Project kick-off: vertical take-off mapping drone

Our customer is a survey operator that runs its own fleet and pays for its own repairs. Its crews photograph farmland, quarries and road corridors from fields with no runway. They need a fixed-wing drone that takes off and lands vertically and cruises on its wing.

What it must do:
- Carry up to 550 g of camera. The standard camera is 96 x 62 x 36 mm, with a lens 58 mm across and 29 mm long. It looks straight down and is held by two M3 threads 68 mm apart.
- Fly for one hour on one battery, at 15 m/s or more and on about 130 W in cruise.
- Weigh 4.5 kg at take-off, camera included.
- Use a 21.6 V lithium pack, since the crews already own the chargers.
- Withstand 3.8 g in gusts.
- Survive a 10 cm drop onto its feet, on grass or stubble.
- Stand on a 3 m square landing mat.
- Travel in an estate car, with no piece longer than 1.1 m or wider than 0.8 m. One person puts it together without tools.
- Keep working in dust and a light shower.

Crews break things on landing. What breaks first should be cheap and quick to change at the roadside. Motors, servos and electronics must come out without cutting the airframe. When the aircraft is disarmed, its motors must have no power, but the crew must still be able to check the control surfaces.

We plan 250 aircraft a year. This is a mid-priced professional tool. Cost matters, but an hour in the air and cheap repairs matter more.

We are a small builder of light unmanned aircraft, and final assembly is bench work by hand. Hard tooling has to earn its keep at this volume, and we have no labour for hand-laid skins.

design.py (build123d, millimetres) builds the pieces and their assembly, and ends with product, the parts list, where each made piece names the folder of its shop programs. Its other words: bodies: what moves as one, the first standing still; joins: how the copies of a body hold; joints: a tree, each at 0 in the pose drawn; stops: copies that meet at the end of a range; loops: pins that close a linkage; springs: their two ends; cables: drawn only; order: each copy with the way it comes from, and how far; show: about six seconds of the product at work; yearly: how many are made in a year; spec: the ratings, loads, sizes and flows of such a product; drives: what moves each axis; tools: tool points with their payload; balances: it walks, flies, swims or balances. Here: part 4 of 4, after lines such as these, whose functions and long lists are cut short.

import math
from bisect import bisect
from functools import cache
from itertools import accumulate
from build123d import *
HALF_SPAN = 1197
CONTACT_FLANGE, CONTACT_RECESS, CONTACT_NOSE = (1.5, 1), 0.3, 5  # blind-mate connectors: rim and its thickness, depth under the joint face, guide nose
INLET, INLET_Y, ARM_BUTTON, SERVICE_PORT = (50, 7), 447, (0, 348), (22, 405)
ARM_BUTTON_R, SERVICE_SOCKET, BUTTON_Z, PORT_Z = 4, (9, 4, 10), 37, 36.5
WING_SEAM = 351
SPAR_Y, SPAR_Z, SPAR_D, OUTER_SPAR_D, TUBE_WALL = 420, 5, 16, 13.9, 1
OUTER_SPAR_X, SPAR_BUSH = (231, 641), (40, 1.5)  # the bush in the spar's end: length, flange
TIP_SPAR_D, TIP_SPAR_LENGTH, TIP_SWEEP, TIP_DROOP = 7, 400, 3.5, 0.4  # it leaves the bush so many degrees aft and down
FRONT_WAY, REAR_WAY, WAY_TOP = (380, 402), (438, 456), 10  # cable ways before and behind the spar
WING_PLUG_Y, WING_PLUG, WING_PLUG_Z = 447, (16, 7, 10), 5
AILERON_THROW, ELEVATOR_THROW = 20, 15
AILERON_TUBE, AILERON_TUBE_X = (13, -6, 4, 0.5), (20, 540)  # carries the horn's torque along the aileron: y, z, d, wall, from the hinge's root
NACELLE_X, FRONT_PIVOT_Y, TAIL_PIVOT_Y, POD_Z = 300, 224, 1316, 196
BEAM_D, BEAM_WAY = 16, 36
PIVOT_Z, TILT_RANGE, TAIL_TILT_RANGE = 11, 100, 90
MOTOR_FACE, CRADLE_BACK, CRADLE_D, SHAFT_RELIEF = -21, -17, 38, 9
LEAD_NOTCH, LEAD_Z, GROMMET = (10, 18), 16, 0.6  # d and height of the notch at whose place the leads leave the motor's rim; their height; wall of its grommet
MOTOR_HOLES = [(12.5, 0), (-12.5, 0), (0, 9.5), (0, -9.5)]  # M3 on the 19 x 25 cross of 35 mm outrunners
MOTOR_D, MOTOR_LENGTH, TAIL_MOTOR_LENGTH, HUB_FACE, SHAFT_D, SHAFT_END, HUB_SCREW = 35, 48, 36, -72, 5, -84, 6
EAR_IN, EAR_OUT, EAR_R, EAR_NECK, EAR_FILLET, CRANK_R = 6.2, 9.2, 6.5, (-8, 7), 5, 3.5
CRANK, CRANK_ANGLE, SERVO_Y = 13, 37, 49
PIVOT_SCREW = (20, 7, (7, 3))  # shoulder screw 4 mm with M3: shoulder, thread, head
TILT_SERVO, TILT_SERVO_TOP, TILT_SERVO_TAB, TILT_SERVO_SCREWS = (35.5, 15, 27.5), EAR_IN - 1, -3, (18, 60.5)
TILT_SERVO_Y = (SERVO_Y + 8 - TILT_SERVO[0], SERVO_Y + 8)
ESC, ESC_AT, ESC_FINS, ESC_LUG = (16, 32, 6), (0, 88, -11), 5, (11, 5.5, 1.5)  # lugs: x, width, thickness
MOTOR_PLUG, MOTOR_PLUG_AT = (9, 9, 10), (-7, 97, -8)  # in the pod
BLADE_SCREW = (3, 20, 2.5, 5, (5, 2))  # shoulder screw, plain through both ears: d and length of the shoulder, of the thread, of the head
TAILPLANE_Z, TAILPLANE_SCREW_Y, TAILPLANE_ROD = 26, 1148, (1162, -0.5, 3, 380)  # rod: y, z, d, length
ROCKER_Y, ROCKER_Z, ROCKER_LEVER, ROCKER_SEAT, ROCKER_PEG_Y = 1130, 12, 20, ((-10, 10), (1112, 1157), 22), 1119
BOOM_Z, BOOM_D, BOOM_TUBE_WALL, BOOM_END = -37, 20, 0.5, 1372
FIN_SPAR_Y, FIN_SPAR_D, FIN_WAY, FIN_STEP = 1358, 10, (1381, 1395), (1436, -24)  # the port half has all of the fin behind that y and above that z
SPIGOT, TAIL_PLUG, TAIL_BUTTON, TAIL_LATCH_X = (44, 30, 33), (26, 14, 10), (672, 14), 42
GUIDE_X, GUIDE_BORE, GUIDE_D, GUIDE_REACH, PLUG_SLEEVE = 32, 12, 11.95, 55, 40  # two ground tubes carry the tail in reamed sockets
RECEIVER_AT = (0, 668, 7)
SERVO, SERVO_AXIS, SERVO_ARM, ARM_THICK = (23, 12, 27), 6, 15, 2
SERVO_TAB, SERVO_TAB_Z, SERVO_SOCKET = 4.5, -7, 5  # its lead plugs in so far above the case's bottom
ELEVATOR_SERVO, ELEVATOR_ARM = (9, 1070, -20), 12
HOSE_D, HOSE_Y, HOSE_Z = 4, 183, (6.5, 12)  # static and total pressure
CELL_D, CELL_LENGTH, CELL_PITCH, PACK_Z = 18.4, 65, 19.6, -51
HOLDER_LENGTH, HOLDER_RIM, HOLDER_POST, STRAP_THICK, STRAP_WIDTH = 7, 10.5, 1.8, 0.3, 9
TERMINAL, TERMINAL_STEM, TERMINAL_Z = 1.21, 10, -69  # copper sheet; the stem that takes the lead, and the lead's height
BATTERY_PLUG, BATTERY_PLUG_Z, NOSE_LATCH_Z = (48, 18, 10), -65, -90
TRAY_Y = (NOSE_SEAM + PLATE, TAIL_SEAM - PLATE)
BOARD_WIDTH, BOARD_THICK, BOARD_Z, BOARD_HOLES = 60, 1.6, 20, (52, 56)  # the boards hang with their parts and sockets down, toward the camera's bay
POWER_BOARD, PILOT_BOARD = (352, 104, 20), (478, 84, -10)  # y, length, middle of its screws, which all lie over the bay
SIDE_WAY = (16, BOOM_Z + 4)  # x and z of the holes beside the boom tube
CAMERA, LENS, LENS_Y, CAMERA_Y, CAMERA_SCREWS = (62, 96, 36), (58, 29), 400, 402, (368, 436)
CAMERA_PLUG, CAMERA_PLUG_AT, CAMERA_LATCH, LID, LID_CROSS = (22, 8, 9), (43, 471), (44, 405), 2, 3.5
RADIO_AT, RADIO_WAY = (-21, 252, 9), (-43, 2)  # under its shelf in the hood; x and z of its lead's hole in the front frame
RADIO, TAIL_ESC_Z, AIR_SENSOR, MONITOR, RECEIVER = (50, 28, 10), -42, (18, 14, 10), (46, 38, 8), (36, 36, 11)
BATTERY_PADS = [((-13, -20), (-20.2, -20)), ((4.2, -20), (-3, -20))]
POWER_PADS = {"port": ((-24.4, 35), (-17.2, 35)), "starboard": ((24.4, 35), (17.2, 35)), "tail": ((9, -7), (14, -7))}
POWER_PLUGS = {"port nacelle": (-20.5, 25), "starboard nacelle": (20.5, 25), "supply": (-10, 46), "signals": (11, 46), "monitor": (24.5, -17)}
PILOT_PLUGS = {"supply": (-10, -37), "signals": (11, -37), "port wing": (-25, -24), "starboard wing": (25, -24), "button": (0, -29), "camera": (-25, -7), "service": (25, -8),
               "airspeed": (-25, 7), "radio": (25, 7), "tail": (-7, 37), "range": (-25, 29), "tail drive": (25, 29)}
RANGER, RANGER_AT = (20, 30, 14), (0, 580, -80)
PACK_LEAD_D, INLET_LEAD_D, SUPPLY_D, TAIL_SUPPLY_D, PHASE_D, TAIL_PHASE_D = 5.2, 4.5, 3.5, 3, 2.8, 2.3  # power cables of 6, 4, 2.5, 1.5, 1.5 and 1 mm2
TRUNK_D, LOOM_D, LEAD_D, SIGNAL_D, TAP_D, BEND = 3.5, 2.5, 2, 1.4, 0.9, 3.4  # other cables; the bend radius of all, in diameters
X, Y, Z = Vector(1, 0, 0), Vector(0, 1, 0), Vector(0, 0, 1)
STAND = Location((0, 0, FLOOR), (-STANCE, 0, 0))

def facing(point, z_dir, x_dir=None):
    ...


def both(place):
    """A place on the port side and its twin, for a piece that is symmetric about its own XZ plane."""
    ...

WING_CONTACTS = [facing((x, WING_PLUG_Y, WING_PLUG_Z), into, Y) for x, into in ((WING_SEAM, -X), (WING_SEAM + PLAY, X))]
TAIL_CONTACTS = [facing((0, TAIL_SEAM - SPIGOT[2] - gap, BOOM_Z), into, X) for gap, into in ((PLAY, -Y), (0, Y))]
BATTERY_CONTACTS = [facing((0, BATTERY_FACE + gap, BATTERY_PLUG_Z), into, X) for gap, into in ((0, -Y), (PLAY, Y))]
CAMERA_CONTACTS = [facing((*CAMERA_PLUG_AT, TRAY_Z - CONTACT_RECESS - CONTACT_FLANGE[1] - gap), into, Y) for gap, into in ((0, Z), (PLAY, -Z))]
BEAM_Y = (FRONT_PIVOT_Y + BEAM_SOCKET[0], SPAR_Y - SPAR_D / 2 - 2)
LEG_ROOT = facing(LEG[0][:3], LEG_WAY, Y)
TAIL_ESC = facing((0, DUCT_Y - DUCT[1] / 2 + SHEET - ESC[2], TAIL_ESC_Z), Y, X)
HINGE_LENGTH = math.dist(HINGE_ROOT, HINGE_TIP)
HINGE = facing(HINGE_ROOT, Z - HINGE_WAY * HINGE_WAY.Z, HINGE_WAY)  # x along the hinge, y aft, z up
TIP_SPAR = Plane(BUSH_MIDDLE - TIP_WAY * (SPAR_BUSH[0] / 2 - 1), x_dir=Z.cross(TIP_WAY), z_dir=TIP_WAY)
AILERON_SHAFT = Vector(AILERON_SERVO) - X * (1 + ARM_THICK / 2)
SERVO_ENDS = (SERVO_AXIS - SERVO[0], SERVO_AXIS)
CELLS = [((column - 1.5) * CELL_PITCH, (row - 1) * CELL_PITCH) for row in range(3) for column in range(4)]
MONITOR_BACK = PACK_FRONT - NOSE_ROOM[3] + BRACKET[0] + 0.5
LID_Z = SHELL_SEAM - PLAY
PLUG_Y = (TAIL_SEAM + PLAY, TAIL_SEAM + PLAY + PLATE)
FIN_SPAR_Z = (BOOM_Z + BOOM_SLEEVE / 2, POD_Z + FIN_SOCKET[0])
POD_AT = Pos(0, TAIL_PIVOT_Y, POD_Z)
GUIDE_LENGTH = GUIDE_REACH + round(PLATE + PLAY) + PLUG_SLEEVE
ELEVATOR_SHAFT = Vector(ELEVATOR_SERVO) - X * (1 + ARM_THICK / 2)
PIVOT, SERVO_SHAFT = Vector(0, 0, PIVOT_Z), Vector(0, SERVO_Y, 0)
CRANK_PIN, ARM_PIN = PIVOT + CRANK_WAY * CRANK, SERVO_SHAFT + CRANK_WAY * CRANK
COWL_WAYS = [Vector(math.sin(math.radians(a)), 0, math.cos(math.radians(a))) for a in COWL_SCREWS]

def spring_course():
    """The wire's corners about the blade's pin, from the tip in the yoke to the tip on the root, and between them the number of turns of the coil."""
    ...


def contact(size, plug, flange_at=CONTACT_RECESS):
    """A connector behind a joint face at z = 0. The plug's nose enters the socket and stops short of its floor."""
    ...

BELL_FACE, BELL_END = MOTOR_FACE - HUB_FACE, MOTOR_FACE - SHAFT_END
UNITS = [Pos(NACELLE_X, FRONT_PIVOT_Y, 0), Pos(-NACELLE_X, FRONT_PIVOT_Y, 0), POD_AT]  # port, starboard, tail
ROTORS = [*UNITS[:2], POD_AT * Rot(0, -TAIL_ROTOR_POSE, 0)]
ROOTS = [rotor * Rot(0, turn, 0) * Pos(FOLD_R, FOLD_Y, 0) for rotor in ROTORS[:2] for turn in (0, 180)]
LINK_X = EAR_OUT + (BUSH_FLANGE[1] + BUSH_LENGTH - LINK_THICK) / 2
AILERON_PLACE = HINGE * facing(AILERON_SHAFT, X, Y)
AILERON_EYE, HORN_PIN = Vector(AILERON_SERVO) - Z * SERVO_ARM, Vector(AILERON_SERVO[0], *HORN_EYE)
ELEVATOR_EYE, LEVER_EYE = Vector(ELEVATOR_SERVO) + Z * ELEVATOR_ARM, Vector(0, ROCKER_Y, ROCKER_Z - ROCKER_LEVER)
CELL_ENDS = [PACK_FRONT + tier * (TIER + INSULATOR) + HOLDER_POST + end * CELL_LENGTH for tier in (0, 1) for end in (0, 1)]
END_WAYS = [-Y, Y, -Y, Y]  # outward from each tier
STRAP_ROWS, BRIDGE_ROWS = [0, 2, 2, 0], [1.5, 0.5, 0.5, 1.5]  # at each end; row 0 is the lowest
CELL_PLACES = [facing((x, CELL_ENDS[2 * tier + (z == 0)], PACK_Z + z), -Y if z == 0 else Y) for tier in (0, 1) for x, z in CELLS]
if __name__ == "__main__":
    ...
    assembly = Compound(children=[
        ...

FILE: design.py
        STAND * CAMERA_CONTACTS[1] * contact(CAMERA_PLUG, True),  # Camera plug-1
    ])


# ---------------------------------------------------------------- the product

def at(point, frame=Location()):
    """A point of the aircraft, or of a frame in it, as the aircraft stands."""
    return [round(v, 3) for v in (STAND * frame * Pos(point)).position]


def way(direction, frame=Location()):
    return [round(v, 6) for v in (STAND * frame * Pos(direction)).position - (STAND * frame).position]


def copies(name, count, k=0):
    """The k-th set of so many copies."""
    return [f"{name}-{k * count + n + 1}" for n in range(count)]


def put(names, direction=None, travel=30, frame=Location()):
    step = {"put": [names] if isinstance(names, str) else names}
    return step if direction is None else {**step, "from": way(direction, frame), "travel": travel}


def group(name, steps):
    return {"group": name, "steps": steps}


def joined(how, name, *others):
    return [[name, other, how] for other in others]


def hinge(name, on, moves, point, axis, frame=Location(), **more):
    return {"name": name, "type": "hinge", "on": on, "moves": moves, "at": at(point, frame), "axis": way(axis, frame), **more}


def made(material, finish, *names):
    return {name: {"folder": name.lower().replace(" ", "_"), "material": material, "finish": finish} for name in names}


def bought(name, grams, finish="black plastic", **more):
    return {"bought": name, "grams": grams, "finish": finish, **more}


def carbon(d, length, wall=TUBE_WALL, more=""):
    bore_d = max(d - 2 * wall, 0)
    name = f"carbon fibre tube {d:g} x {bore_d:g} x {length:.0f}" if bore_d else f"carbon fibre rod {d} x {length}"
    return bought(name + more, round(math.pi / 4 * (d * d - bore_d * bore_d) * length * 1.55e-3), material="carbon fibre")


def tapped(d, pitch, start, end):
    return {"male": False, "d": d, "pitch": pitch, "from": list(start), "to": list(end)}


WHITE, DARK, BLACK_METAL = "white plastic", "#4b4745 plastic", "black anodised aluminium"
SIDES, NAMES = ("port", "starboard"), ("port", "starboard", "tail")
MOTOR_NAME, TAIL_MOTOR_NAME = "brushless outrunner motor 3548 with fan, 500 kV, 70 milliohm, 22 V 750 W", "brushless outrunner motor 3536 with fan and long hub, 580 kV, 110 milliohm, 22 V 500 W"
STATOR_THREADS = [tapped(3, 0.5, (x, y, 0), (x, y, 5.5)) for x, y in MOTOR_HOLES]
BELL_THREADS = [tapped(3, 0.5, (0, 0, BELL_END), (0, 0, BELL_END - 8)), *(tapped(3, 0.5, (x, 0, BELL_FACE), (x, 0, BELL_FACE - 6)) for x in (HUB_SCREW, -HUB_SCREW))]
TILT_SERVO_NAME, SERVO_NAME = "digital steel-geared servo 7.4 V 1.2 N m, 15 mm, with arm and plug-in lead", "digital metal-geared servo 7.4 V 0.35 N m, 12 mm, with arm and plug-in lead"
BEARING_NAME, MOTOR_PLUG_NAME = "flanged shielded ball bearing F684ZZ, 4 x 9 x 4", "keyed in-line connector 3 x 30 A"
handed = lambda *names: [f"{name} {side}" for name in names for side in SIDES]

pieces = {
    **made("foam", WHITE, "Upper shell", "Lower shell", "Tailplane", "Tailplane cover", *handed("Inner cover", "Outer wing", "Outer cover", "Aileron", "Rear shell")),
    **made("foam", DARK, "Nose", "Camera shell"),
    **made("PA12", WHITE, "Front frame", "Tail socket", "Tail plug", "Probe mast", "Skid", "Fin corner", "Tail bracket", "Rocker", "Horn", "Spar joiner", "Joiner cap",
           "Board rail", "Spar bush", "Tailplane bush", "Servo lid", "Upper pod", "Lower pod", "Air duct", "Spar nose", "Servo strap", "Shell block", "Monitor bracket", "Range clip",
           *handed("Inner rib", "Outer rib", "Leg", "Servo frame")),
    **made("PA12", "black plastic", "Front tilt frame", "Tail tilt frame", "Battery plate", "Pack cheek", "Camera carrier", *handed("Camera latch")),
    **made("ASA", WHITE, "Cowl", "Upper fairing", "Lower fairing", "Spinner"),
    "Tail spinner": {"folder": "spinner", "material": "ASA", "finish": "black plastic"},
    **made("PC-ABS V0", "black plastic", "Cell holder"),
    **made("plywood", "plywood", "Tray", "Side plate", "Spar doubler"),
    **made("aluminium 6061-T6", BLACK_METAL, "Cradle", "Yoke"),
    **made("aluminium 6061-T6", "aluminium", "Spring collar"),
    "Blade spring": {"folder": "blade_spring", "material": "stainless spring steel 301", "finish": "stainless steel", "flexible": True},
    **made("stainless steel 303", "stainless steel", "Pivot sleeve"),
    **made("stainless steel 304", "stainless steel", "Tilt link", "Aileron rod", "Elevator rod"),
    **made("brass C360", "brass", "Link bush"),
    **made("steel DC01", "nickel", "Cell strap", "Cell bridge"),  # battery strip, which is bought plated and is spot welded so
    **made("copper", "copper", "Terminal bar", "Tier bar"),
    **made("PC V0", "black plastic", "Insulator"),
    **made("FR4", "green", "Power board", "Autopilot"),
    "Centre spar": carbon(SPAR_D, 2 * WING_SEAM, more=", roll-wrapped with half its plies at 45 degrees, drilled"),  # full thrust twists it by about 2 degrees
    "Nacelle beam": carbon(BEAM_D, BEAM_Y[1] - BEAM_Y[0], more=", notched"),
    "Guide tube": carbon(GUIDE_D, GUIDE_LENGTH, more=", ground"),
    "Outer spar": carbon(OUTER_SPAR_D, OUTER_SPAR_X[1] - OUTER_SPAR_X[0]),  # ground to slide in the centre spar
    "Tip spar": carbon(TIP_SPAR_D, TIP_SPAR_LENGTH),
    "Aileron tube": carbon(AILERON_TUBE[2], AILERON_TUBE_X[1] - AILERON_TUBE_X[0], AILERON_TUBE[3]),
    "Boom tube": carbon(BOOM_D, BOOM_END - PLUG_Y[1], BOOM_TUBE_WALL, ", notched and drilled"),
    "Fin spar": carbon(FIN_SPAR_D, FIN_SPAR_Z[1] - FIN_SPAR_Z[0], more=", notched"),
    "Tailplane rod": carbon(*TAILPLANE_ROD[2:], wall=TAILPLANE_ROD[2]),
    "Motor stator": bought(MOTOR_NAME, 100, BLACK_METAL, threads=STATOR_THREADS),
    "Motor bell": bought(MOTOR_NAME, 62, BLACK_METAL, threads=BELL_THREADS),
    "Tail motor stator": bought(TAIL_MOTOR_NAME, 63, BLACK_METAL, threads=STATOR_THREADS),
    "Tail motor bell": bought(TAIL_MOTOR_NAME, 45, BLACK_METAL, threads=BELL_THREADS),
    "Tilt servo": bought(TILT_SERVO_NAME, 36),
    "Tilt servo output": bought(TILT_SERVO_NAME, 4, "aluminium", threads=[tapped(2.5, 0.45, (CRANK, 0, 1 + EAR_OUT - EAR_IN), (CRANK, 0, 1))]),
    **{f"{surface} servo": bought(SERVO_NAME, 17) for surface in ("Aileron", "Elevator")},
    **{f"{surface} servo output": bought(SERVO_NAME, 1, WHITE) for surface in ("Aileron", "Elevator")},
    "Blade port": bought("folding propeller blade 15.5 x 7, right-hand, 8 mm root", 11, "#2a2a2c plastic"),
    "Blade starboard": bought("folding propeller blade 15.5 x 7, left-hand, 8 mm root", 11, "#2a2a2c plastic"),
    "Tail propeller": bought("carbon propeller 11 x 7", 16),
    "Speed controller": bought("brushless speed controller 6S 50 A with brake, in a sealed finned aluminium case", 22, BLACK_METAL),
    **dict.fromkeys(("Motor socket", "Motor plug"), bought(MOTOR_PLUG_NAME, 1.5)),
    "Bearing outer ring": bought(BEARING_NAME, 0.8, "stainless steel", material="bearing steel 100Cr6"),
    "Bearing inner ring": bought(BEARING_NAME, 0.3, "stainless steel", material="bearing steel 100Cr6"),
    "Pivot screw": bought("shoulder screw ISO 7379 4 x 20, M3", 3, "blackened steel", material="alloy steel 42CrMo4",
                          threads=[{"male": True, "d": 3, "pitch": 0.5, "from": [0, 0, -PIVOT_SCREW[0]], "to": [0, 0, -sum(PIVOT_SCREW[:2])]}]),
    "Blade screw": bought("precision shoulder screw 3 x 20, M2.5, class 12.9", 1.6, "blackened steel", material="alloy steel 42CrMo4",
                          threads=[{"male": True, "d": BLADE_SCREW[2], "pitch": 0.45, "from": [0, 0, -BLADE_SCREW[1]], "to": [0, 0, -BLADE_SCREW[1] - BLADE_SCREW[3]]}]),
    "Probe": bought("pitot-static tube 4 mm", 5, "stainless steel", material="stainless steel 304"),
    "Cell": bought("lithium-ion cell 18650 in a steel can, 3.6 V 3 Ah 30 A", 46.5, "nickel", material="steel DC01"),
    "Cell ring": bought("self-adhesive insulating ring for 18650 cells, fish paper", 0.1, "green paint", material="card"),
    "Cell monitor": bought("6S flight pack monitor and balancer with thermistor, I2C; no cut-off, only a copper bus with a 150 A fuse link", 26, "green plastic"),
    **{f"{name} {half}": bought(f"floating blind-mate connector {poles}, {half}", grams) for half in ("plug", "socket")
       for name, poles, grams in (("Battery", "4 x 60 A, two to a pole, + 4 signals, finger-proof", 12), ("Wing", "3 x 5 A", 2), ("Tail contact", "3 x 30 A + 12 x 3 A", 6), ("Camera", "8 x 3 A", 2))},
    "Camera": bought("mapping camera 20 MP APS-C with 16 mm lens and card slot, 5 V 4 W", 300,
                     threads=[tapped(3, 0.5, (0, y, 0), (0, y, -6)) for y in CAMERA_SCREWS]),
    "Radio": bought("telemetry radio module 2.4 GHz with antenna, 5 V 1 W", 18, "aluminium"),
    "Satellite receiver": bought("GNSS receiver with patch antenna and compass, 5 V 0.3 W", 24),
    "Airspeed sensor": bought("air data module: differential pressure sensor, and barometer on its static port, 5 V 0.03 W", 4),
    "Range sensor": bought("laser range sensor 12 m, 5 V 0.4 W", 10),
    "Arming button": bought("latching push button 8 mm with changeover contact and status lamp, sealed IP67, 30 V", 3, "dark grey plastic"),
    "Service socket": bought("USB-C panel socket, sealed IP67", 2),
    "Grommet": bought("edge grommet strip", 0.1, "black rubber", material="rubber"),
    "Hinge tape": bought("hinge tape 14 mm", 2, WHITE, material="PET", flexible=True),
    "Servo film": bought("self-adhesive cover film", 0.3, WHITE, material="PET", flexible=True),
    **dict.fromkeys(("Rod keeper", "Elevator rod keeper"), bought("push-on keeper for 2 mm wire", 0.1, WHITE, material="TPU")),
    "Tailplane screw": bought("nylon thumb screw M4 x 14", 1, WHITE, material="PA6", threads=[{"male": True, "d": 4, "pitch": 0.7, "from": [0, 0, 0], "to": [0, 0, -14]}]),
    **{name: {"bought": size} for name, size in {
        "Dowel": "ISO2338 3x6", "Rocker insert": "INSERT M4x6", "Pivot nut": "ISO10511 M3", "Controller screw": "TAPPING 2.2x6.5",
        "Elevator servo screw": "TAPPING 2.2x6.5", "Strap screw": "TAPPING 2.2x9.5", "Flank screw": "TAPPING 2.2x13", "Shell screw": "TAPPING 2.9x9.5",
        "Motor screw": "ISO7380 M3x8", "Camera screw": "ISO7380 M3x8", "Link screw": "ISO7380 M2.5x6", "Cowl screw": "ISO7045 M2x8",
        "Hub screw": "ISO4762 M3x12", "Tier screw": "ISO4762 M3x10", "Tier nut": "ISO10511 M3", "Blade nut": "ISO10511 M2.5", "Spinner screw": "ISO4762 M3x16", "Servo screw": "TAPPING 2.2x9.5", "Lid screw": "TAPPING 2.2x9.5",
        "Fairing screw": "TAPPING 2.2x13", "Board screw": "TAPPING 2.9x9.5", "Joiner screw": "TAPPING 2.9x9.5", "Leg screw": "TAPPING 2.9x13"}.items()},
}

CAMERA_LATCH_COPIES = [f"{name}-1" for name in handed("Camera latch")]
bodies, joints, loops, stops, springs, drives, order = {"airframe": ["Upper shell-1"]}, [], [], [], [], [], []
joins = [  # bonds are epoxy
    *joined("glue", "Tray-1", "Side plate-1", "Side plate-2", "Front frame-1", "Tail socket-1", "Air duct-1", "Camera socket-1"),
    *joined("glue", "Side plate-1", "Board rail-1", "Board rail-3", "Spar doubler-1"), *joined("glue", "Spar doubler-1", "Spar doubler-3"),
    *joined("glue", "Side plate-2", "Board rail-2", "Board rail-4", "Spar doubler-2"), *joined("glue", "Spar doubler-2", "Spar doubler-4"),
    *joined("glue", "Centre spar-1", "Side plate-1", "Side plate-2", *copies("Spar doubler", 4), "Upper shell-1", "Inner rib port-1", "Inner rib starboard-1", *copies("Dowel", 2)),
    *joined("glue", "Dowel-1", "Spar doubler-1"), *joined("glue", "Dowel-2", "Spar doubler-2"), *joined("glue", "Dowel-3", "Skid-1"), *joined("glue", "Dowel-4", "Tail bracket-1"),
    *joined("glue", "Front frame-1", "Side plate-1", "Side plate-2", "Battery plug-1", "Upper shell-1"),
    *joined("glue", "Tail socket-1", "Side plate-1", "Side plate-2", "Tail contact socket-1", "Upper shell-1", "Lower shell-1"),
    *joined("glue", "Upper shell-1", "Lower shell-1", "Air duct-1", "Probe mast-1", "Arming button-1", "Service socket-1"),
    *joined("glue", "Lower shell-1", "Range clip-1", "Air duct-1"),
    *joined("glue", "Probe mast-1", "Probe-1"),
    *joined("glue", "Boom tube-1", "Tail plug-1", "Skid-1", "Tail bracket-1", "Fin corner-1", "Rear shell port-1", "Rear shell starboard-1"),
    *joined("glue", "Fin spar-1", "Fin corner-1", "Tail tilt frame-1", "Rear shell port-1", "Rear shell starboard-1"),
    *joined("glue", "Tail plug-1", "Tail contact plug-1", *copies("Guide tube", 2), "Rear shell port-1", "Rear shell starboard-1"),
    *joined("glue", "Rear shell port-1", "Rear shell starboard-1", "Lower pod-1"),
    *joined("glue", "Lower pod-1", "Motor socket-1"),
    *joined("glue", "Tail bracket-1", *copies("Bearing outer ring", 2, 3)), *joined("glue", "Rocker-1", "Pivot sleeve-4"),
    *joined("glue", "Tailplane-1", "Tailplane rod-1", "Tailplane cover-1", "Tailplane bush-1"),
    *joined("press", "Rocker-1", "Rocker insert-1"),  # knurled and set hot
    *joined("press", "Elevator rod-1", *copies("Elevator rod keeper", 2)),
    *joined("glue", "Nose-1", "Battery plate-1", *copies("Cell holder", 4)),
    *joined("glue", "Monitor bracket-1", "Cell monitor-1", "Cell holder-1"), *joined("glue", "Insulator-1", "Cell holder-2"),
    *joined("glue", "Battery plate-1", "Battery socket-1"),
    *(join for cheek_copy in copies("Pack cheek", 2) for join in joined("glue", cheek_copy, "Battery plate-1", "Nose-1", *copies("Cell holder", 4))),
    *joined("glue", "Camera carrier-1", "Camera plug-1", *CAMERA_LATCH_COPIES), *joined("glue", "Camera shell-1", *copies("Shell block", 2)),
    *joined("snap", "Front frame-1", "Radio-1", "Airspeed sensor-1"), *joined("snap", "Range clip-1", "Range sensor-1"), *joined("snap", "Tail plug-1", "Satellite receiver-1"),
    *joined("snap", "Tail plug-1", "Tail socket-1"), *joined("snap", "Battery plate-1", "Front frame-1"), *([latch_copy, "Tray-1", "snap"] for latch_copy in CAMERA_LATCH_COPIES),
]

def bearing_steps(k):
    return [put([outer, inner], side) for outer, inner, side in zip(copies("Bearing outer ring", 2, k), copies("Bearing inner ring", 2, k), (X, -X))]


def pivot_steps(k):
    return [put(f"Pivot screw-{k + 1}", X), put(f"Pivot nut-{k + 1}", -X)]


def axle(k):
    """What a pivot's screw clamps together."""
    return [*copies("Bearing inner ring", 2, k), *(f"Pivot {piece}-{k + 1}" for piece in ("sleeve", "screw", "nut"))]


order += [  # leads are laid while their ways are open, and are plugged into the boards from the camera's bay
    put("Tray-1"), put(copies("Side plate", 2), Z, 10), put("Camera socket-1", -Z), put(copies("Spar doubler", 2), Z, 40), put(copies("Spar doubler", 2, 1), Z, 40),
    put(copies("Board rail", 4), Z), put("Centre spar-1", X, 2 * WING_SEAM), put(copies("Dowel", 2), -Y, 10),
    put(["Power board-1", "Autopilot-1"], -Z, 50), put(copies("Board screw", 8), -Z),
    put("Air duct-1", Z, 120), put("Speed controller-3", -Y), put(copies("Controller screw", 2, 2), -Y),
    group("front frame", [put("Front frame-1"), put("Battery plug-1", -Y, 45), put("Airspeed sensor-1", Y), put("Radio-1", -Z),
                          *(step for k, (side, root) in enumerate(zip(SIDES, both(LEG_ROOT))) for step in (put(f"Leg {side}-1", Z, 30, root), put(f"Leg screw-{k + 1}", Y)))]),
    put("@front frame", -Y, 80),
    group("tail socket", [put("Tail socket-1"), put("Tail contact socket-1", Y, 50)]), put("@tail socket", Y, 80),
    put(copies("Spar joiner", 2), -Y), put(copies("Joiner cap", 2), Y), put(copies("Joiner screw", 4), Y), put(copies("Nacelle beam", 2), -Y, 40),
    put("Upper shell-1", Z, 150), put(copies("Flank screw", 2), X), put(copies("Flank screw", 2, 1), -X), put(["Arming button-1", "Service socket-1"], Z),
    group("probe", [put("Probe mast-1"), put("Probe-1", -Y, 40)]), put("@probe", Z, 50),
    group("rear fuselage", rear_steps := [
        put("Boom tube-1"), group("tail bracket", [put("Tail bracket-1"), *bearing_steps(3)]), put("@tail bracket", Y, 340), put("Skid-1", -Y, 130), put(copies("Dowel", 2, 1), X),
        put("Fin corner-1", Y, 50), put("Fin spar-1", Z, 50),
        group("tail plug", [put("Tail plug-1"), put(copies("Guide tube", 2), -Y, 50), put("Tail contact plug-1", -Y), put("Satellite receiver-1", Z)]), put("@tail plug", -Y, 80),
        group("rocker", [put("Rocker-1"), put("Rocker insert-1", Z), put("Pivot sleeve-4", X)]), put("@rocker", Z, 40), *pivot_steps(3), put("Elevator rod-1", X),
        put(["Elevator servo-1", "Elevator servo output-1"], X, 50), put(copies("Elevator servo screw", 2), X), put("Elevator rod keeper-1", X), put("Elevator rod keeper-2", -X),
        put("Rear shell port-1", X, 80), put("Rear shell starboard-1", -X, 80), put("Servo lid-1", X), put("Lid screw-1", X), put("Lower pod-1", Z, 40),
        put(["Motor socket-1", "Motor plug-1"], Z)]),
]

# Drives, at 5.4 kg with wiring and the heaviest camera: a hover takes 21.7 N of each front rotor (6300 rpm, 0.49 N m) and 10 N of the tail rotor (7000 rpm, 0.23 N m).
# Full thrust is 1.5 times that weight, and the motors need 18.3 V for it: the pack still gives that as it lands.
FRONT_ROTOR, TAIL_ROTOR = ({"rated": rated, "peak": peak, "speed": 6 * rpm} for rated, peak, rpm in ((0.5, 0.72, 7600), (0.28, 0.4, 9100)))
FULL_THRUST = (32, 32, 17)
HINGE_PIECES = ("Blade spring", "Spring collar", "Blade screw", "Blade nut")
for k, (name, unit, rotor) in enumerate(zip(NAMES, UNITS, ROTORS)):
    n, front = k + 1, name != "tail"
    tilt_frame_copy = f"Front tilt frame-{n}" if front else "Tail tilt frame-1"
    outer_rings, bushes, link_screws = (copies(piece, 2, k) for piece in ("Bearing outer ring", "Link bush", "Link screw"))
    hub, nose_cap = (f"Yoke-{n}", f"Spinner-{n}") if front else ("Tail propeller-1", "Tail spinner-1")
    motor = [f"Motor stator-{n}", f"Motor bell-{n}"] if front else ["Tail motor stator-1", "Tail motor bell-1"]
    upper, lower = (f"Upper fairing-{n}", f"Lower fairing-{n}") if front else ("Upper pod-1", "Lower pod-1")
    bodies[f"{name} cradle"] = [f"Cradle-{n}", motor[0], f"Cowl-{n}", f"Grommet-{n}", *outer_rings, *copies("Motor screw", 4, k), *copies("Cowl screw", 2, k), bushes[0], link_screws[0]]
    bodies[f"{name} tilt arm"] = [f"Tilt servo output-{n}", bushes[1], link_screws[1]]
    bodies[f"{name} tilt link"] = [f"Tilt link-{n}"]
    bodies[f"{name} rotor"] = [motor[1], hub, nose_cap, f"Spinner screw-{n}", *copies("Hub screw", 2, k), *(copy for piece in HINGE_PIECES if front for copy in copies(piece, 2, k))]
    joints += [
        hinge(f"{name} tilt", "airframe", f"{name} cradle", PIVOT, -X, unit, range=[0, TILT_RANGE if front else TAIL_TILT_RANGE]),
        hinge(f"{name} tilt arm", "airframe", f"{name} tilt arm", SERVO_SHAFT + X * TILT_SERVO_TOP, -X, unit),
        hinge(f"{name} tilt link", f"{name} cradle", f"{name} tilt link", CRANK_PIN + X * LINK_X, X, unit),
        hinge(f"{name} rotor", f"{name} cradle", f"{name} rotor", (0, HUB_FACE, 0), Y if name == "starboard" else -Y, unit),
    ]
    loops.append({"between": [f"{name} tilt link", f"{name} tilt arm"], "at": at(ARM_PIN + X * LINK_X, unit), "axis": way(X)})
    drives += [
        {"joint": f"{name} tilt", "by": [f"Tilt servo-{n}", f"Tilt servo output-{n}"], "rated": 0.4, "peak": 1.2, "speed": 350},
        {"joint": f"{name} rotor", "by": motor, **(FRONT_ROTOR if front else TAIL_ROTOR)},
    ]
    joins += [*joined("glue", tilt_frame_copy, f"Pivot sleeve-{n}"), *joined("press", f"Cradle-{n}", *outer_rings), *joined("glue", f"Cradle-{n}", f"Grommet-{n}")]
    unit_steps = [
        put(tilt_frame_copy), put(f"Pivot sleeve-{n}", X),
        group(f"{name} motor", [put(f"Cradle-{n}"), *bearing_steps(k), put(f"Grommet-{n}", Z), put(motor, -Y), put(copies("Motor screw", 4, k), Y, 40)]), put(f"@{name} motor", -Y, 40),
        *pivot_steps(k), put([f"Tilt servo-{n}", f"Tilt servo output-{n}"], X, 40), put(copies("Servo screw", 2, k), X),
        put(bushes, X), put(f"Tilt link-{n}", X), put(link_screws, X), put(f"Cowl-{n}", -Y, 60),
        *(put(cowl_screw_copy, side) for cowl_screw_copy, side in zip(copies("Cowl screw", 2, k), COWL_WAYS)),
    ]
    closing = [put(upper, Z), put(copies("Fairing screw", 3, k), -Z)]
    fitting = [put(copies("Hub screw", 2, k), -Y), put(nose_cap, -Y, 40), put(f"Spinner screw-{n}", -Y, 40)]
    if not front:
        rear_steps += [group("tail unit", unit_steps), put("@tail unit", Z, 60), *closing, put(hub, -Y), *fitting]
        continue
    blades = list(zip(copies(f"Blade {name}", 2), *(copies(piece, 2, k) for piece in HINGE_PIECES), ROOTS[2 * k:2 * k + 2]))
    for j, (blade, spring, *_, root) in enumerate(blades):
        body = f"{name} blade {j + 1}"
        bodies[body] = [blade]
        joints.append(hinge(body, f"{name} rotor", body, (0, 0, 0), -Z, root, range=[0, 90]))  # spinning opens it; its spring and the airstream fold it
        springs.append({"copy": spring, "from": [f"{name} rotor", at(spring_course()[0][0], root)], "to": [body, at(spring_course()[2][-1], root)]})
        stops += [{"joint": body, "at": angle, "between": [blade, hub]} for angle in (0, 90)]
    joins += [*joined("glue", f"Nacelle beam-{n}", f"Spar joiner-{n}", tilt_frame_copy), *joined("glue", "Centre spar-1", f"Spar joiner-{n}", f"Joiner cap-{n}")]
    order += [
        group(f"{name} unit", [*unit_steps, put(f"Speed controller-{n}", -Z), put(copies("Controller screw", 2, k), -Z)]), put(f"@{name} unit", -Y, 60), put(lower, -Z), *closing,
        group(f"{name} propeller", [put(hub), *(step for blade, spring, sleeve_copy, pin, nut, root in blades
                                                 for step in (put(blade, X, 20, root), put(spring, Z, 20, root), put(sleeve_copy, Z, 10, root), put(pin, Z, 30, root), put(nut, -Z, 10, root)))]),
        put(f"@{name} propeller", -Y, 200), *fitting,
    ]

for k, (side, out, frame) in enumerate(zip(SIDES, (X, -X), both(HINGE * facing((0, 0, 0), X, Y)))):
    n = k + 1
    wing, cover, rib, inner_rib, aileron = (f"{piece} {side}-1" for piece in ("Outer wing", "Outer cover", "Outer rib", "Inner rib", "Aileron"))
    spot = lambda point: (point.Y, point.Z * (1, -1)[k], point.X)  # a point of the hinge frame, on this side
    keepers = copies("Rod keeper", 2, k)
    bodies[f"{side} aileron"] = [aileron, f"Aileron tube-{n}", f"Horn-{n}"]
    bodies[f"{side} aileron arm"] = [f"Aileron servo output-{n}"]
    bodies[f"{side} aileron rod"] = [f"Aileron rod-{n}", *keepers]
    axis = Z * (1, -1)[k]
    joints += [
        hinge(f"{side} aileron", "airframe", f"{side} aileron", (0, 0, HINGE_LENGTH / 2), axis, frame, range=[-AILERON_THROW, AILERON_THROW], flexes=f"Hinge tape-{n}"),
        hinge(f"{side} aileron arm", "airframe", f"{side} aileron arm", spot(AILERON_SHAFT), axis, frame),
        hinge(f"{side} aileron rod", f"{side} aileron", f"{side} aileron rod", spot(HORN_PIN), axis, frame),
    ]
    loops.append({"between": [f"{side} aileron rod", f"{side} aileron arm"], "at": at(spot(AILERON_EYE), frame), "axis": way(axis, frame)})
    drives.append({"joint": f"{side} aileron", "by": [f"Aileron servo-{n}", f"Aileron servo output-{n}"], "rated": 0.15, "peak": 0.44, "speed": 320})
    joins += [
        *joined("glue", "Upper shell-1", f"Inner cover {side}-1", inner_rib), *joined("glue", inner_rib, f"Wing socket-{n}"),
        *joined("glue", wing, cover, rib, f"Outer spar-{n}", f"Tip spar-{n}", f"Servo frame {side}-1", f"Hinge tape-{n}"), *joined("glue", rib, f"Outer spar-{n}", f"Wing plug-{n}"),
        *joined("glue", f"Spar nose-{n}", f"Outer spar-{n}"),
        *joined("glue", f"Spar bush-{n}", f"Outer spar-{n}", f"Tip spar-{n}"), *joined("glue", cover, f"Servo film-{n}"), *joined("glue", f"Aileron tube-{n}", aileron, f"Horn-{n}"),
        *joined("glue", aileron, f"Horn-{n}", f"Hinge tape-{n}"), *joined("press", f"Aileron rod-{n}", *keepers), *joined("snap", rib, inner_rib),
    ]
    order += [
        group(f"{side} inner rib", [put(inner_rib), put(f"Wing socket-{n}", out)]), put(f"@{side} inner rib", out),
        group(f"{side} wing", [
            put(wing), group(f"{side} root", [put(rib), put(f"Outer spar-{n}", -out, 300), put([f"Wing plug-{n}", f"Spar nose-{n}"], -out),
                                              put(f"Spar bush-{n}", out, 50), put(f"Tip spar-{n}", Z, 50, both(TIP_SPAR.location)[k])]), put(f"@{side} root", -Z, 40),
            group(f"{side} linkage", [put([f"Aileron servo-{n}", f"Aileron servo output-{n}"]), put(f"Aileron rod-{n}", Z, 20, frame), put(f"Horn-{n}", -Z, 20, frame), put(keepers, -Z, 10, frame)]),
            group(f"{side} aileron", [put(aileron), put(f"Aileron tube-{n}", spot(-Z), 20, frame)]), put(f"@{side} aileron", Y), put(f"Hinge tape-{n}", Z),
            put(f"Servo frame {side}-1", spot(-Z), 30, frame), put(f"@{side} linkage", spot(-Z), 30, frame), put(f"Servo strap-{n}", spot(-Z), 10, frame),
            put(copies("Strap screw", 2, k), spot(-Z), 20, frame), put(cover, -Z, 40), put(f"Servo film-{n}", -Z, 10)]),
    ]

bodies.update({"tailplane": ["Tailplane-1", "Tailplane cover-1", "Tailplane rod-1", "Tailplane bush-1", "Tailplane screw-1", "Rocker-1", "Rocker insert-1", *axle(3)],
               "elevator arm": ["Elevator servo output-1"], "elevator rod": ["Elevator rod-1", *copies("Elevator rod keeper", 2)]})
joints += [
    hinge("elevator", "airframe", "tailplane", (0, ROCKER_Y, ROCKER_Z), X, range=[-ELEVATOR_THROW, ELEVATOR_THROW]),
    hinge("elevator arm", "airframe", "elevator arm", ELEVATOR_SHAFT, X),
    hinge("elevator rod", "tailplane", "elevator rod", LEVER_EYE, X),
]
loops.append({"between": ["elevator rod", "elevator arm"], "at": at(ELEVATOR_EYE), "axis": way(X)})
drives.append({"joint": "elevator", "by": ["Elevator servo-1", "Elevator servo output-1"], "rated": 0.2, "peak": 0.58, "speed": 240})
rear_steps += [group("tailplane", [put("Tailplane-1"), put("Tailplane rod-1", -Z), put("Tailplane cover-1", -Z), put("Tailplane bush-1", Z)]), put("@tailplane", Z), put("Tailplane screw-1", Z)]


BARS = ["Terminal bar-1", "Tier bar-1", "Tier bar-2", "Terminal bar-2"]  # on the strap at each end


def tier_steps(tier):
    """Nothing is soldered on a cell: each strap comes with its bar, and is spot welded."""
    rings, ends = copies("Cell ring", len(CELLS), tier), (2 * tier, 2 * tier + 1)
    return [*(group(f"strap {end + 1}", [put(f"Cell strap-{end + 1}"), put(BARS[end], END_WAYS[end], 10)]) for end in ends),
            put(f"Cell holder-{2 * tier + 1}"), put(copies("Cell", len(CELLS), tier), Y, 20), put(f"Cell holder-{2 * tier + 2}", Y, 20),
            put(rings[4:8], -Y, 10), put([*rings[:4], *rings[8:]], Y, 10),
            *(put(copy, END_WAYS[end], 10) for end in ends for copy in (f"Cell bridge-{end + 1}", f"@strap {end + 1}"))]


for end in range(4):
    joins.append([BARS[end], f"Cell strap-{end + 1}", "solder"])  # on the bench, away from the cells
    for j, cell_copy in enumerate(copies("Cell", len(CELLS), end // 2)):
        strap_copy = f"Cell {'strap' if j // 4 == STRAP_ROWS[end] else 'bridge'}-{end + 1}"
        joins += [[cell_copy, f"Cell holder-{end + 1}", "glue"], [cell_copy, strap_copy, "weld"]]  # spot welds
joins += [[*copy_pair, "glue"] for copy_pair in zip(*(copies(piece, len(CELL_PLACES)) for piece in ("Cell", "Cell ring")))]
order += [
    put(["Inner cover port-1", "Inner cover starboard-1"], -Z, 60), group("belly", [put("Lower shell-1"), put("Range clip-1", Z, 80), put("Range sensor-1", Z, 80)]), put("@belly", -Z, 80),
    put("@port wing", X, 150), put("@starboard wing", -X, 150), put("@rear fuselage", Y, 90),
    group("camera module", [put("Camera carrier-1"), put(CAMERA_LATCH_COPIES, -Z), put("Camera plug-1", Z), put("Camera-1", -Z, 80), put(copies("Camera screw", 2), Z),
                            group("camera shell", [put("Camera shell-1"), put(copies("Shell block", 2), Z)]), put("@camera shell", -Z, 90), put(copies("Shell screw", 2), Z)]),
    put("@camera module", -Z, 100),
    group("battery", [
        put("Nose-1"),
        group("pack", [*tier_steps(0), put("Insulator-1", Y), group("rear tier", tier_steps(1)), put("@rear tier", Y), put(copies("Tier screw", 2), -Y, 12), put(copies("Tier nut", 2), Y, 10),
                       group("monitor", [put("Monitor bracket-1"), put("Cell monitor-1", Z, 40)]), put("@monitor", -Y), put("Pack cheek-1", X), put("Pack cheek-2", -X),
                       group("battery plate", [put("Battery plate-1"), put("Battery socket-1", -Y, 40)]), put("@battery plate", Y, 70)]),
        put("@pack", Y, 185)]),
    put("@battery", -Y, 160),
]


def course(d, spots, frame=Location(), body="airframe"):
    """Straight runs from spot to spot, with an arc at each corner."""
    points, radius = [Vector(spot) for spot in spots], BEND * d
    ways = [(b - a).normalized() for a, b in zip(points, points[1:])]
    marks = [(points[0], ways[0])]
    for corner, a, b in zip(points[1:], ways, ways[1:]):
        half = math.radians(a.get_angle(b)) / 2
        reach, crown = radius * math.tan(half), corner + (b - a).normalized() * radius * (1 / math.cos(half) - 1)
        marks += [(corner - a * reach, a), *([(crown, (a + b).normalized())] if half > 0.4 else []), (corner + b * reach, b)] if half > 0.1 else [(corner, (a + b).normalized())]
    return [[body, at(point, frame), way(direction, frame)] for point, direction in [*marks, (points[-1], ways[-1])]]


def cable(d, colour, *spots, then=()):
    return {"d": d, "finish": f"{colour} rubber", "through": [*course(d, spots), *then]}


def drop(board, place, z):
    """A lead leaves its plug under a board and turns at that height."""
    return [(-place[0], board[0] + place[1], height) for height in (BOARD_Z, z)]


def back_of(place, size):
    """Where the leads enter a blind-mate connector."""
    return (place * Pos(0, 0, CONTACT_RECESS + size[2])).position


def in_unit(unit, *spots):
    return [(unit * Pos(spot)).position for spot in spots]


def to_motor(d, k):
    """A bow under the servo and a loop under the pivot give a phase wire its slack for tilting."""
    (x, z), flat = (spot * d / TAIL_PHASE_D for spot in PHASES[k]), (k - 1) * (d + 0.05)
    return [(x - 16.5, 43, -12.5 - z), (x - 16.5, 31, -12.5 - z), (flat, 11, -19), (flat, LOOP_Y, -19), (flat, LOOP_Y, -8.5)]


def motor_end(d, k, name, unit):
    """Up before the tongue, and through the cradle's notch into the motor's rim."""
    x, z = (k - 1) * (d + 0.05), LEAD_Z + abs(k - 1)
    return course(d, [(x, LOOP_Y, 3), (x, LOOP_Y, z), (x, MOTOR_FACE, z)], unit, f"{name} cradle")


# Rails: the pack gives 21.6 V and up to 120 A. A hover takes 44 A; full thrust and all servos take 86 A, and 100 A from a pack that is nearly empty.
# Nothing switches the pack off in flight: its minus passes only a 150 A fuse link. The cell monitor taps the seven nodes and reports to the autopilot, which lands on low charge.
# The pack is charged off the aircraft, through its own socket. Two contacts to a pole and two XT60 side by side (60 A for good, 120 A in bursts) lead to the power board and its shunt.
# Behind the main switch lie only the three 50 A speed controllers: 38 A at most through an XT60 for each in front, 21 A through an XT30 for the tail's.
# Phase wires are in silicone for 200 C; for the minute of a hover they carry 26 A in front and 14 A at the tail.
# Before the switch, three converters give 7.4 V, 5 A each: port, starboard and tail, each for one tilt servo (2.5 A at most) and one small servo (0.9 A). The tail's has doubled pins.
# A fourth gives the camera alone 5 V, 3 A (it takes 0.8 A). A fifth gives the autopilot 5 V, 3 A, from a store behind a diode that bridges 40 ms. The autopilot makes its 3.3 V of it,
# and feeds receiver, radio, range sensor and air data module each through a switch that limits at 1 A.
# Motors: each on its speed controller by three phase wires. Servos: each on a pulse output of the autopilot, by the nacelle, wing or tail lead.
# Receiver (tail lead), radio and range sensor: serial inputs. Cell monitor and air data module: I2C. Camera: trigger output. Service socket: USB.
# The arming button latches mechanically and works the main switch by its own contact, so no dip or reset changes it. On, it closes the switch softly and frees the throttle signals,
# and in flight the autopilot holds them too. Off, its other contact defeats that hold: the motors have no power, and the servos can still be worked.
PACK_SOCKET, BATTERY_BACK = (back_of(place, BATTERY_PLUG).Y for place in BATTERY_CONTACTS)
CONTACTS_FRONT, CONTACTS_BACK = (back_of(place, TAIL_PLUG).Y for place in TAIL_CONTACTS)
WING_BACKS, CAMERA_BACKS = [back_of(place, WING_PLUG).X for place in WING_CONTACTS], [back_of(place, CAMERA_PLUG).Z for place in CAMERA_CONTACTS]
MONITOR_FACE, ESC_REAR, ESC_Z, ESC_LANE = MONITOR_BACK + MONITOR[2], ESC_AT[1] + ESC[1] / 2, ESC_AT[2] - ESC[2] / 2, TAIL_ESC.position.Y + ESC[2] / 2
LOW_WAY, HIGH_WAY, FRONT_STRAP, REAR_STRAP = PACK_Z - CELL_PITCH / 2, PACK_Z + CELL_PITCH / 2, CELL_ENDS[0] - STRAP_THICK, CELL_ENDS[3] + STRAP_THICK
PLUS_PIN, MINUS_PIN, SIGNAL_PIN = (0, TERMINAL_Z), (CELL_PITCH, LOW_WAY), (-CELL_PITCH, LOW_WAY)  # x and z, in both halves of the battery's connector
PHASES, LOOP_Y = [(-1.2, -0.7), (0, 1.4), (1.2, -0.7)], -9.7  # as a bundle; where they rise to the motor
TILT_SOCKET_X, ELEVATOR_SOCKET_X, SERVO_FRONT = TILT_SERVO_TOP - TILT_SERVO[2] + SERVO_SOCKET, ELEVATOR_SHAFT.X - SERVO[2] + SERVO_SOCKET, ELEVATOR_SERVO[1] + SERVO_ENDS[0]
TO_TILT_SERVO = [(-20.5, 84, 0), (-20.5, 68, 0), (TILT_SOCKET_X, 60, 0), (TILT_SOCKET_X, TILT_SERVO_Y[1] - 1, 0)]
along = lambda pin, *ys: [(pin[0], y, pin[1]) for y in ys]
power, pilot = (lambda name, z, board=board, plugs=plugs: drop(board, plugs[name], z) for board, plugs in ((POWER_BOARD, POWER_PLUGS), (PILOT_BOARD, PILOT_PLUGS)))

cables = [
    # battery: minus to the monitor and on to the socket, plus to the socket, the monitor's signal lead, thermistor, balancing taps
    cable(PACK_LEAD_D, "black", (0, FRONT_STRAP - TERMINAL, TERMINAL_Z), (0, MONITOR_FACE, TERMINAL_Z)),
    cable(PACK_LEAD_D, "black", *along(MINUS_PIN, MONITOR_FACE, PACK_SOCKET)),
    cable(PACK_LEAD_D, "red", *along(PLUS_PIN, REAR_STRAP + TERMINAL, PACK_SOCKET)),
    cable(LOOM_D, "black", *along(SIGNAL_PIN, MONITOR_FACE, PACK_SOCKET)),
    cable(TAP_D, "white", (0, MONITOR_FACE, LOW_WAY), (0, FRONT_STRAP + 20, LOW_WAY), (3.1, FRONT_STRAP + 35, LOW_WAY + 3.1)),
    cable(TAP_D, "white", (-10, MONITOR_FACE, PACK_Z), (-10, FRONT_STRAP, PACK_Z)),
    cable(TAP_D, "white", (-10, MONITOR_FACE, LOW_WAY), (-10, MONITOR_FACE + 6, LOW_WAY), (-18, FRONT_STRAP - 6, PACK_Z - CELL_PITCH), (-18, FRONT_STRAP, PACK_Z - CELL_PITCH)),
    *(cable(TAP_D, "white", (x, MONITOR_FACE, PACK_Z + 4), (x, MONITOR_FACE + 6, PACK_Z + 4), (x, FRONT_STRAP - 6, HIGH_WAY), (x, y, HIGH_WAY), (x, y, HIGH_WAY + turn))
      for x, end, turn in ((CELL_PITCH - 0.6, 1, -8), (0.6 - CELL_PITCH, 1, 8), (CELL_PITCH + 0.6, 2, -8), (0, 3, 8)) for y in [CELL_ENDS[end] + END_WAYS[end].Y * (STRAP_THICK + TAP_D / 4)]),
    cable(TAP_D, "red", *along((1.9 - CELL_PITCH, LOW_WAY), MONITOR_FACE, REAR_STRAP + TAP_D / 4), (1.9 - CELL_PITCH, REAR_STRAP + TAP_D / 4, LOW_WAY - 8)),
    # battery plug to the power board
    *(cable(INLET_LEAD_D, colour, *drop(POWER_BOARD, spot, z), (-spot[0], BATTERY_BACK, z))
      for pads in BATTERY_PADS for colour, spot, (_, z) in zip(("red", "black"), pads, (PLUS_PIN, MINUS_PIN))),
    cable(LEAD_D, "black", *power("monitor", LOW_WAY), *along(SIGNAL_PIN, BATTERY_BACK)),
    # from the autopilot
    *(cable(TRUNK_D, "black", *pilot(name, -8.5), *power(name, -8.5)[::-1]) for name in ("supply", "signals")),
    cable(LEAD_D, "black", *pilot("camera", 1), (*CAMERA_PLUG_AT, 1), (*CAMERA_PLUG_AT, CAMERA_BACKS[0])),
    cable(LEAD_D, "black", *pilot("airspeed", 3), (40, 485, 3), (40, 468, 16), (40, 345, 16), (40, 318, 4), (5, 303, 4), (5, TRAY_Y[0] + AIR_SENSOR[2], 4)),
    cable(LEAD_D, "black", *pilot("button", 2), (0, 432, 2), (0, 432, 28), (*ARM_BUTTON, 28), (*ARM_BUTTON, BUTTON_Z)),
    cable(LEAD_D, "black", *pilot("service", -4), (-18, 432, -4), (-18, 432, 28), (*SERVICE_PORT, 28), (*SERVICE_PORT, PORT_Z)),
    cable(LEAD_D, "black", *pilot("radio", -7), (-56, 478, -7), (-56, 310, -7), (RADIO_WAY[0], 296, RADIO_WAY[1]), (RADIO_WAY[0], RADIO_AT[1] + 16, RADIO_WAY[1]),
          (RADIO_AT[0] - RADIO[1] / 2, RADIO_AT[1] + 16, RADIO_WAY[1])),
    cable(LEAD_D, "black", *pilot("range", -54), (20, 560, -54), (*RANGER_AT[:2], -54), (*RANGER_AT[:2], RANGER_AT[2] + RANGER[2])),
    cable(SIGNAL_D, "white", *pilot("tail drive", -3), (-6.5, ESC_LANE, -3), (-6.5, ESC_LANE, TAIL_ESC_Z + ESC[1] / 2)),
    cable(TRUNK_D, "black", *pilot("tail", -30), (19, 533, -30), (19, 562, -33), (9, CONTACTS_FRONT - 10, BOOM_Z), (9, CONTACTS_FRONT, BOOM_Z)),
    # supply of the tail's speed controller, outside the starboard side plate
    *(cable(TAIL_SUPPLY_D, colour, *drop(POWER_BOARD, spot, -5), (x, y, -5), (x, 385, 16.5), (x, 470, 16.5), (x, 885 - y, 2), (end, ESC_LANE, 2), (end, ESC_LANE, TAIL_ESC_Z + ESC[1] / 2))
      for colour, spot, x, y, end in zip(("red", "black"), POWER_PADS["tail"], (-40.5, -44), (358, 354), (-2, 3))),
    # camera module: from its plug to the camera
    cable(LEAD_D, "black", (*CAMERA_PLUG_AT, CAMERA_BACKS[1]), (*CAMERA_PLUG_AT, -46), (18, CAMERA_PLUG_AT[1], -46), (18, CAMERA_Y + CAMERA[1] / 2, -46)),
    # rear fuselage: receiver, elevator servo and, through boom tube and fin, the tail's tilt servo
    cable(LEAD_D, "black", (-10, CONTACTS_BACK, SIDE_WAY[1]), (-10, CONTACTS_BACK + 4, SIDE_WAY[1]), (-SIDE_WAY[0], 634, SIDE_WAY[1]), (-SIDE_WAY[0], 708, SIDE_WAY[1]), (-10, 708, 12), (-10, RECEIVER_AT[1] + RECEIVER[1] / 2, 12)),
    cable(LEAD_D, "black", (10, CONTACTS_BACK, SIDE_WAY[1]), (10, CONTACTS_BACK + 4, SIDE_WAY[1]), (SIDE_WAY[0], 634, SIDE_WAY[1]), (SIDE_WAY[0], 760, SIDE_WAY[1]), (12, 790, SIDE_WAY[1]), (12, 960, SIDE_WAY[1]),
          (10, 1000, ELEVATOR_SERVO[2]), (ELEVATOR_SOCKET_X, 1022, ELEVATOR_SERVO[2]), (ELEVATOR_SOCKET_X, SERVO_FRONT + 1, ELEVATOR_SERVO[2])),
    cable(LEAD_D, "black", (0, CONTACTS_BACK, BOOM_Z - 4), (0, FIN_WAY[1] - 2, BOOM_Z - 4), *in_unit(POD_AT, (0, FIN_WAY[1] - 2 - TAIL_PIVOT_Y, -12), (0, 92, 5), (-17, 100, 5), *TO_TILT_SERVO)),
    # hoses for the static and the total pressure, from the probe's mast
    *(cable(HOSE_D, "clear", (0, HOSE_Y, z), (0, TRAY_Y[0], z)) for z in HOSE_Z),
]
for k, ((x, z), colour) in enumerate(zip(PHASES, ("red", "yellow", "black"))):
    flat, lane, (plug_x, plug_y, plug_z) = (k - 1) * (TAIL_PHASE_D + 0.05), FIN_WAY[0] + 7.5 - z, MOTOR_PLUG_AT
    front_x, front_z = x * PHASE_D / TAIL_PHASE_D, -16 - z * PHASE_D / TAIL_PHASE_D
    low = TAIL_ESC_Z - ESC[1] / 2 - 11 - flat
    cables += [
        cable(TAIL_PHASE_D, colour, (flat, ESC_LANE, TAIL_ESC_Z - ESC[1] / 2), (flat, ESC_LANE, low), (-19, ESC_LANE, low), (-19, 564, low + 12), (x, CONTACTS_FRONT - 8, BOOM_Z + 2 + z), (x, CONTACTS_FRONT, BOOM_Z + 2 + z)),
        cable(TAIL_PHASE_D, colour, (x, CONTACTS_BACK, BOOM_Z + 2 + z), (x, lane, BOOM_Z + 2 + z),
              *in_unit(POD_AT, (x, lane - TAIL_PIVOT_Y, -10 + z), (10 - x, 100, z - 6), (10 - x, 120 - x, z - 6), (plug_x + x, 120 - x, plug_z + z), (plug_x + x, plug_y + MOTOR_PLUG[2], plug_z + z))),
        cable(TAIL_PHASE_D, colour, *in_unit(POD_AT, (plug_x + x, plug_y - MOTOR_PLUG[2], plug_z - z), (plug_x + x, 82, plug_z - z), (plug_x + x, 71, -14.5 - z), (plug_x + x, 59, -14.5 - z), *to_motor(TAIL_PHASE_D, k)),
              then=motor_end(TAIL_PHASE_D, k, "tail", POD_AT)),
        *(cable(PHASE_D, colour, *in_unit(unit, (front_x, ESC_AT[1] - ESC[1] / 2, front_z), (front_x, 63, front_z), *to_motor(PHASE_D, k)), then=motor_end(PHASE_D, k, name, unit))
          for name, unit in zip(SIDES, UNITS)),
    ]
for side, out, unit, servo in zip(SIDES, (1, -1), UNITS, both(AILERON_PLACE)):
    (plus, minus), (plug_x, plug_y) = POWER_PADS[side], POWER_PLUGS[f"{side} nacelle"]
    wing_run = lambda y, x, z: [(out * 42, FRONT_WAY[0] + y - 3, -4), (out * 62, FRONT_WAY[0] + y, 4), (out * (NACELLE_X - x), FRONT_WAY[0] + y, z), (out * (NACELLE_X - x), 366, z)]  # its lane, and its place beside the beam
    to_controller = lambda x, *under: in_unit(unit, *((out * a, b, c) for a, b, c in under), (out * x, ESC_REAR + 6, ESC_Z), (out * x, ESC_REAR, ESC_Z))
    cables += [
        cable(SUPPLY_D, "black", *drop(POWER_BOARD, minus, -7), *wing_run(17, 11.7, 1), *to_controller(3, (-7, 126, -9.5))),
        cable(SUPPLY_D, "red", *drop(POWER_BOARD, plus, -6), *wing_run(12.5, 15.4, 1.5), *to_controller(-2, (-11, 126, -10))),
        cable(SIGNAL_D, "white", *drop(POWER_BOARD, (plug_x + out * 2, plug_y), -6), *wing_run(8, 14.5, 5), *to_controller(-6, (-15.5, 122, -6))),
        cable(LEAD_D, "black", *drop(POWER_BOARD, (plug_x - out * 2, plug_y), -4), *wing_run(4, 11, 8), *in_unit(unit, (-8, 124, 12), *TO_TILT_SERVO)),
        cable(LEAD_D, "black", *pilot(f"{side} wing", 2), (out * 58, WING_PLUG_Y, WING_PLUG_Z), (out * WING_BACKS[0], WING_PLUG_Y, WING_PLUG_Z)),
        cable(LEAD_D, "black", (out * WING_BACKS[1], WING_PLUG_Y, WING_PLUG_Z), (out * 400, WING_PLUG_Y, WING_PLUG_Z), (out * 420, REAR_WAY[1] - 2, WING_PLUG_Z), (out * 440, REAR_WAY[0] + 2, WING_PLUG_Z),
              *in_unit(servo, *((SERVO_ENDS[0] + ahead, 0, SERVO_SOCKET - SERVO[2]) for ahead in (-15, 1)))),
    ]

TILTS, BLADES = [f"{name} tilt" for name in NAMES], [f"{side} blade {j}" for side in SIDES for j in (1, 2)]
spin = lambda front, tail: {"port rotor": front, "starboard rotor": front, "tail rotor": tail}
surfaces = lambda roll, pitch: {"port aileron": roll, "starboard aileron": -roll, "elevator": pitch}

product = {
    "name": "Tilt-rotor mapping aircraft",
    "yearly": 250,
    "pieces": pieces,
    "bodies": bodies,
    "joins": joins,
    "joints": joints,
    "loops": loops,
    "stops": stops,
    "springs": springs,
    "drives": drives,
    "cables": cables,
    "order": order,
    "balances": True,
    "tools": [{"on": "Camera carrier-1", "at": at((0, LENS_Y, LID_Z - CAMERA[2] - LENS[1])), "payload_kg": 0.55}],
    "show": [
        {"move": {**spin(360, 360), **dict.fromkeys(TILTS, 90), **dict.fromkeys(BLADES, 90)}, "seconds": 1.1},
        {"move": {**spin(1440, 1440), "port tilt": TILT_RANGE, "starboard tilt": 80}, "seconds": 1.4, "steady": True},
        {"move": {**spin(2880, 2880), **dict.fromkeys(TILTS, 0)}, "seconds": 1.6, "steady": True},
        {"move": {**spin(3240, 3600), **dict.fromkeys(BLADES, 0), **surfaces(AILERON_THROW, 10)}, "seconds": 0.8, "steady": True},
        {"move": {**spin(3240, 4320), **surfaces(-AILERON_THROW, -10)}, "seconds": 0.8, "steady": True},
        {"move": {**spin(3240, 4680), **surfaces(0, 0)}, "seconds": 0.4, "steady": True},
    ],
    "spec": {"grams": 4500, "size": [2 * HALF_SPAN, None, None], "volts": 21.6, "watts": 130, "run_hours": 1,  # take-off mass with the camera; watts in cruise, hover takes 950
             "loads": [*({"on": f"Cradle-{k + 1}", "newtons": thrust, "way": way(-Y), "at": at((0, MOTOR_FACE, 0), unit)} for k, (unit, thrust) in enumerate(zip(UNITS, FULL_THRUST))),  # full thrust
                       *({"on": f"Outer spar-{k + 1}", "newtons": 54, "way": way(Z), "at": at((out * OUTER_SPAR_X[1], SPAR_Y, SPAR_Z))} for k, out in enumerate((1, -1)))]},  # lift at 3.8 g
}
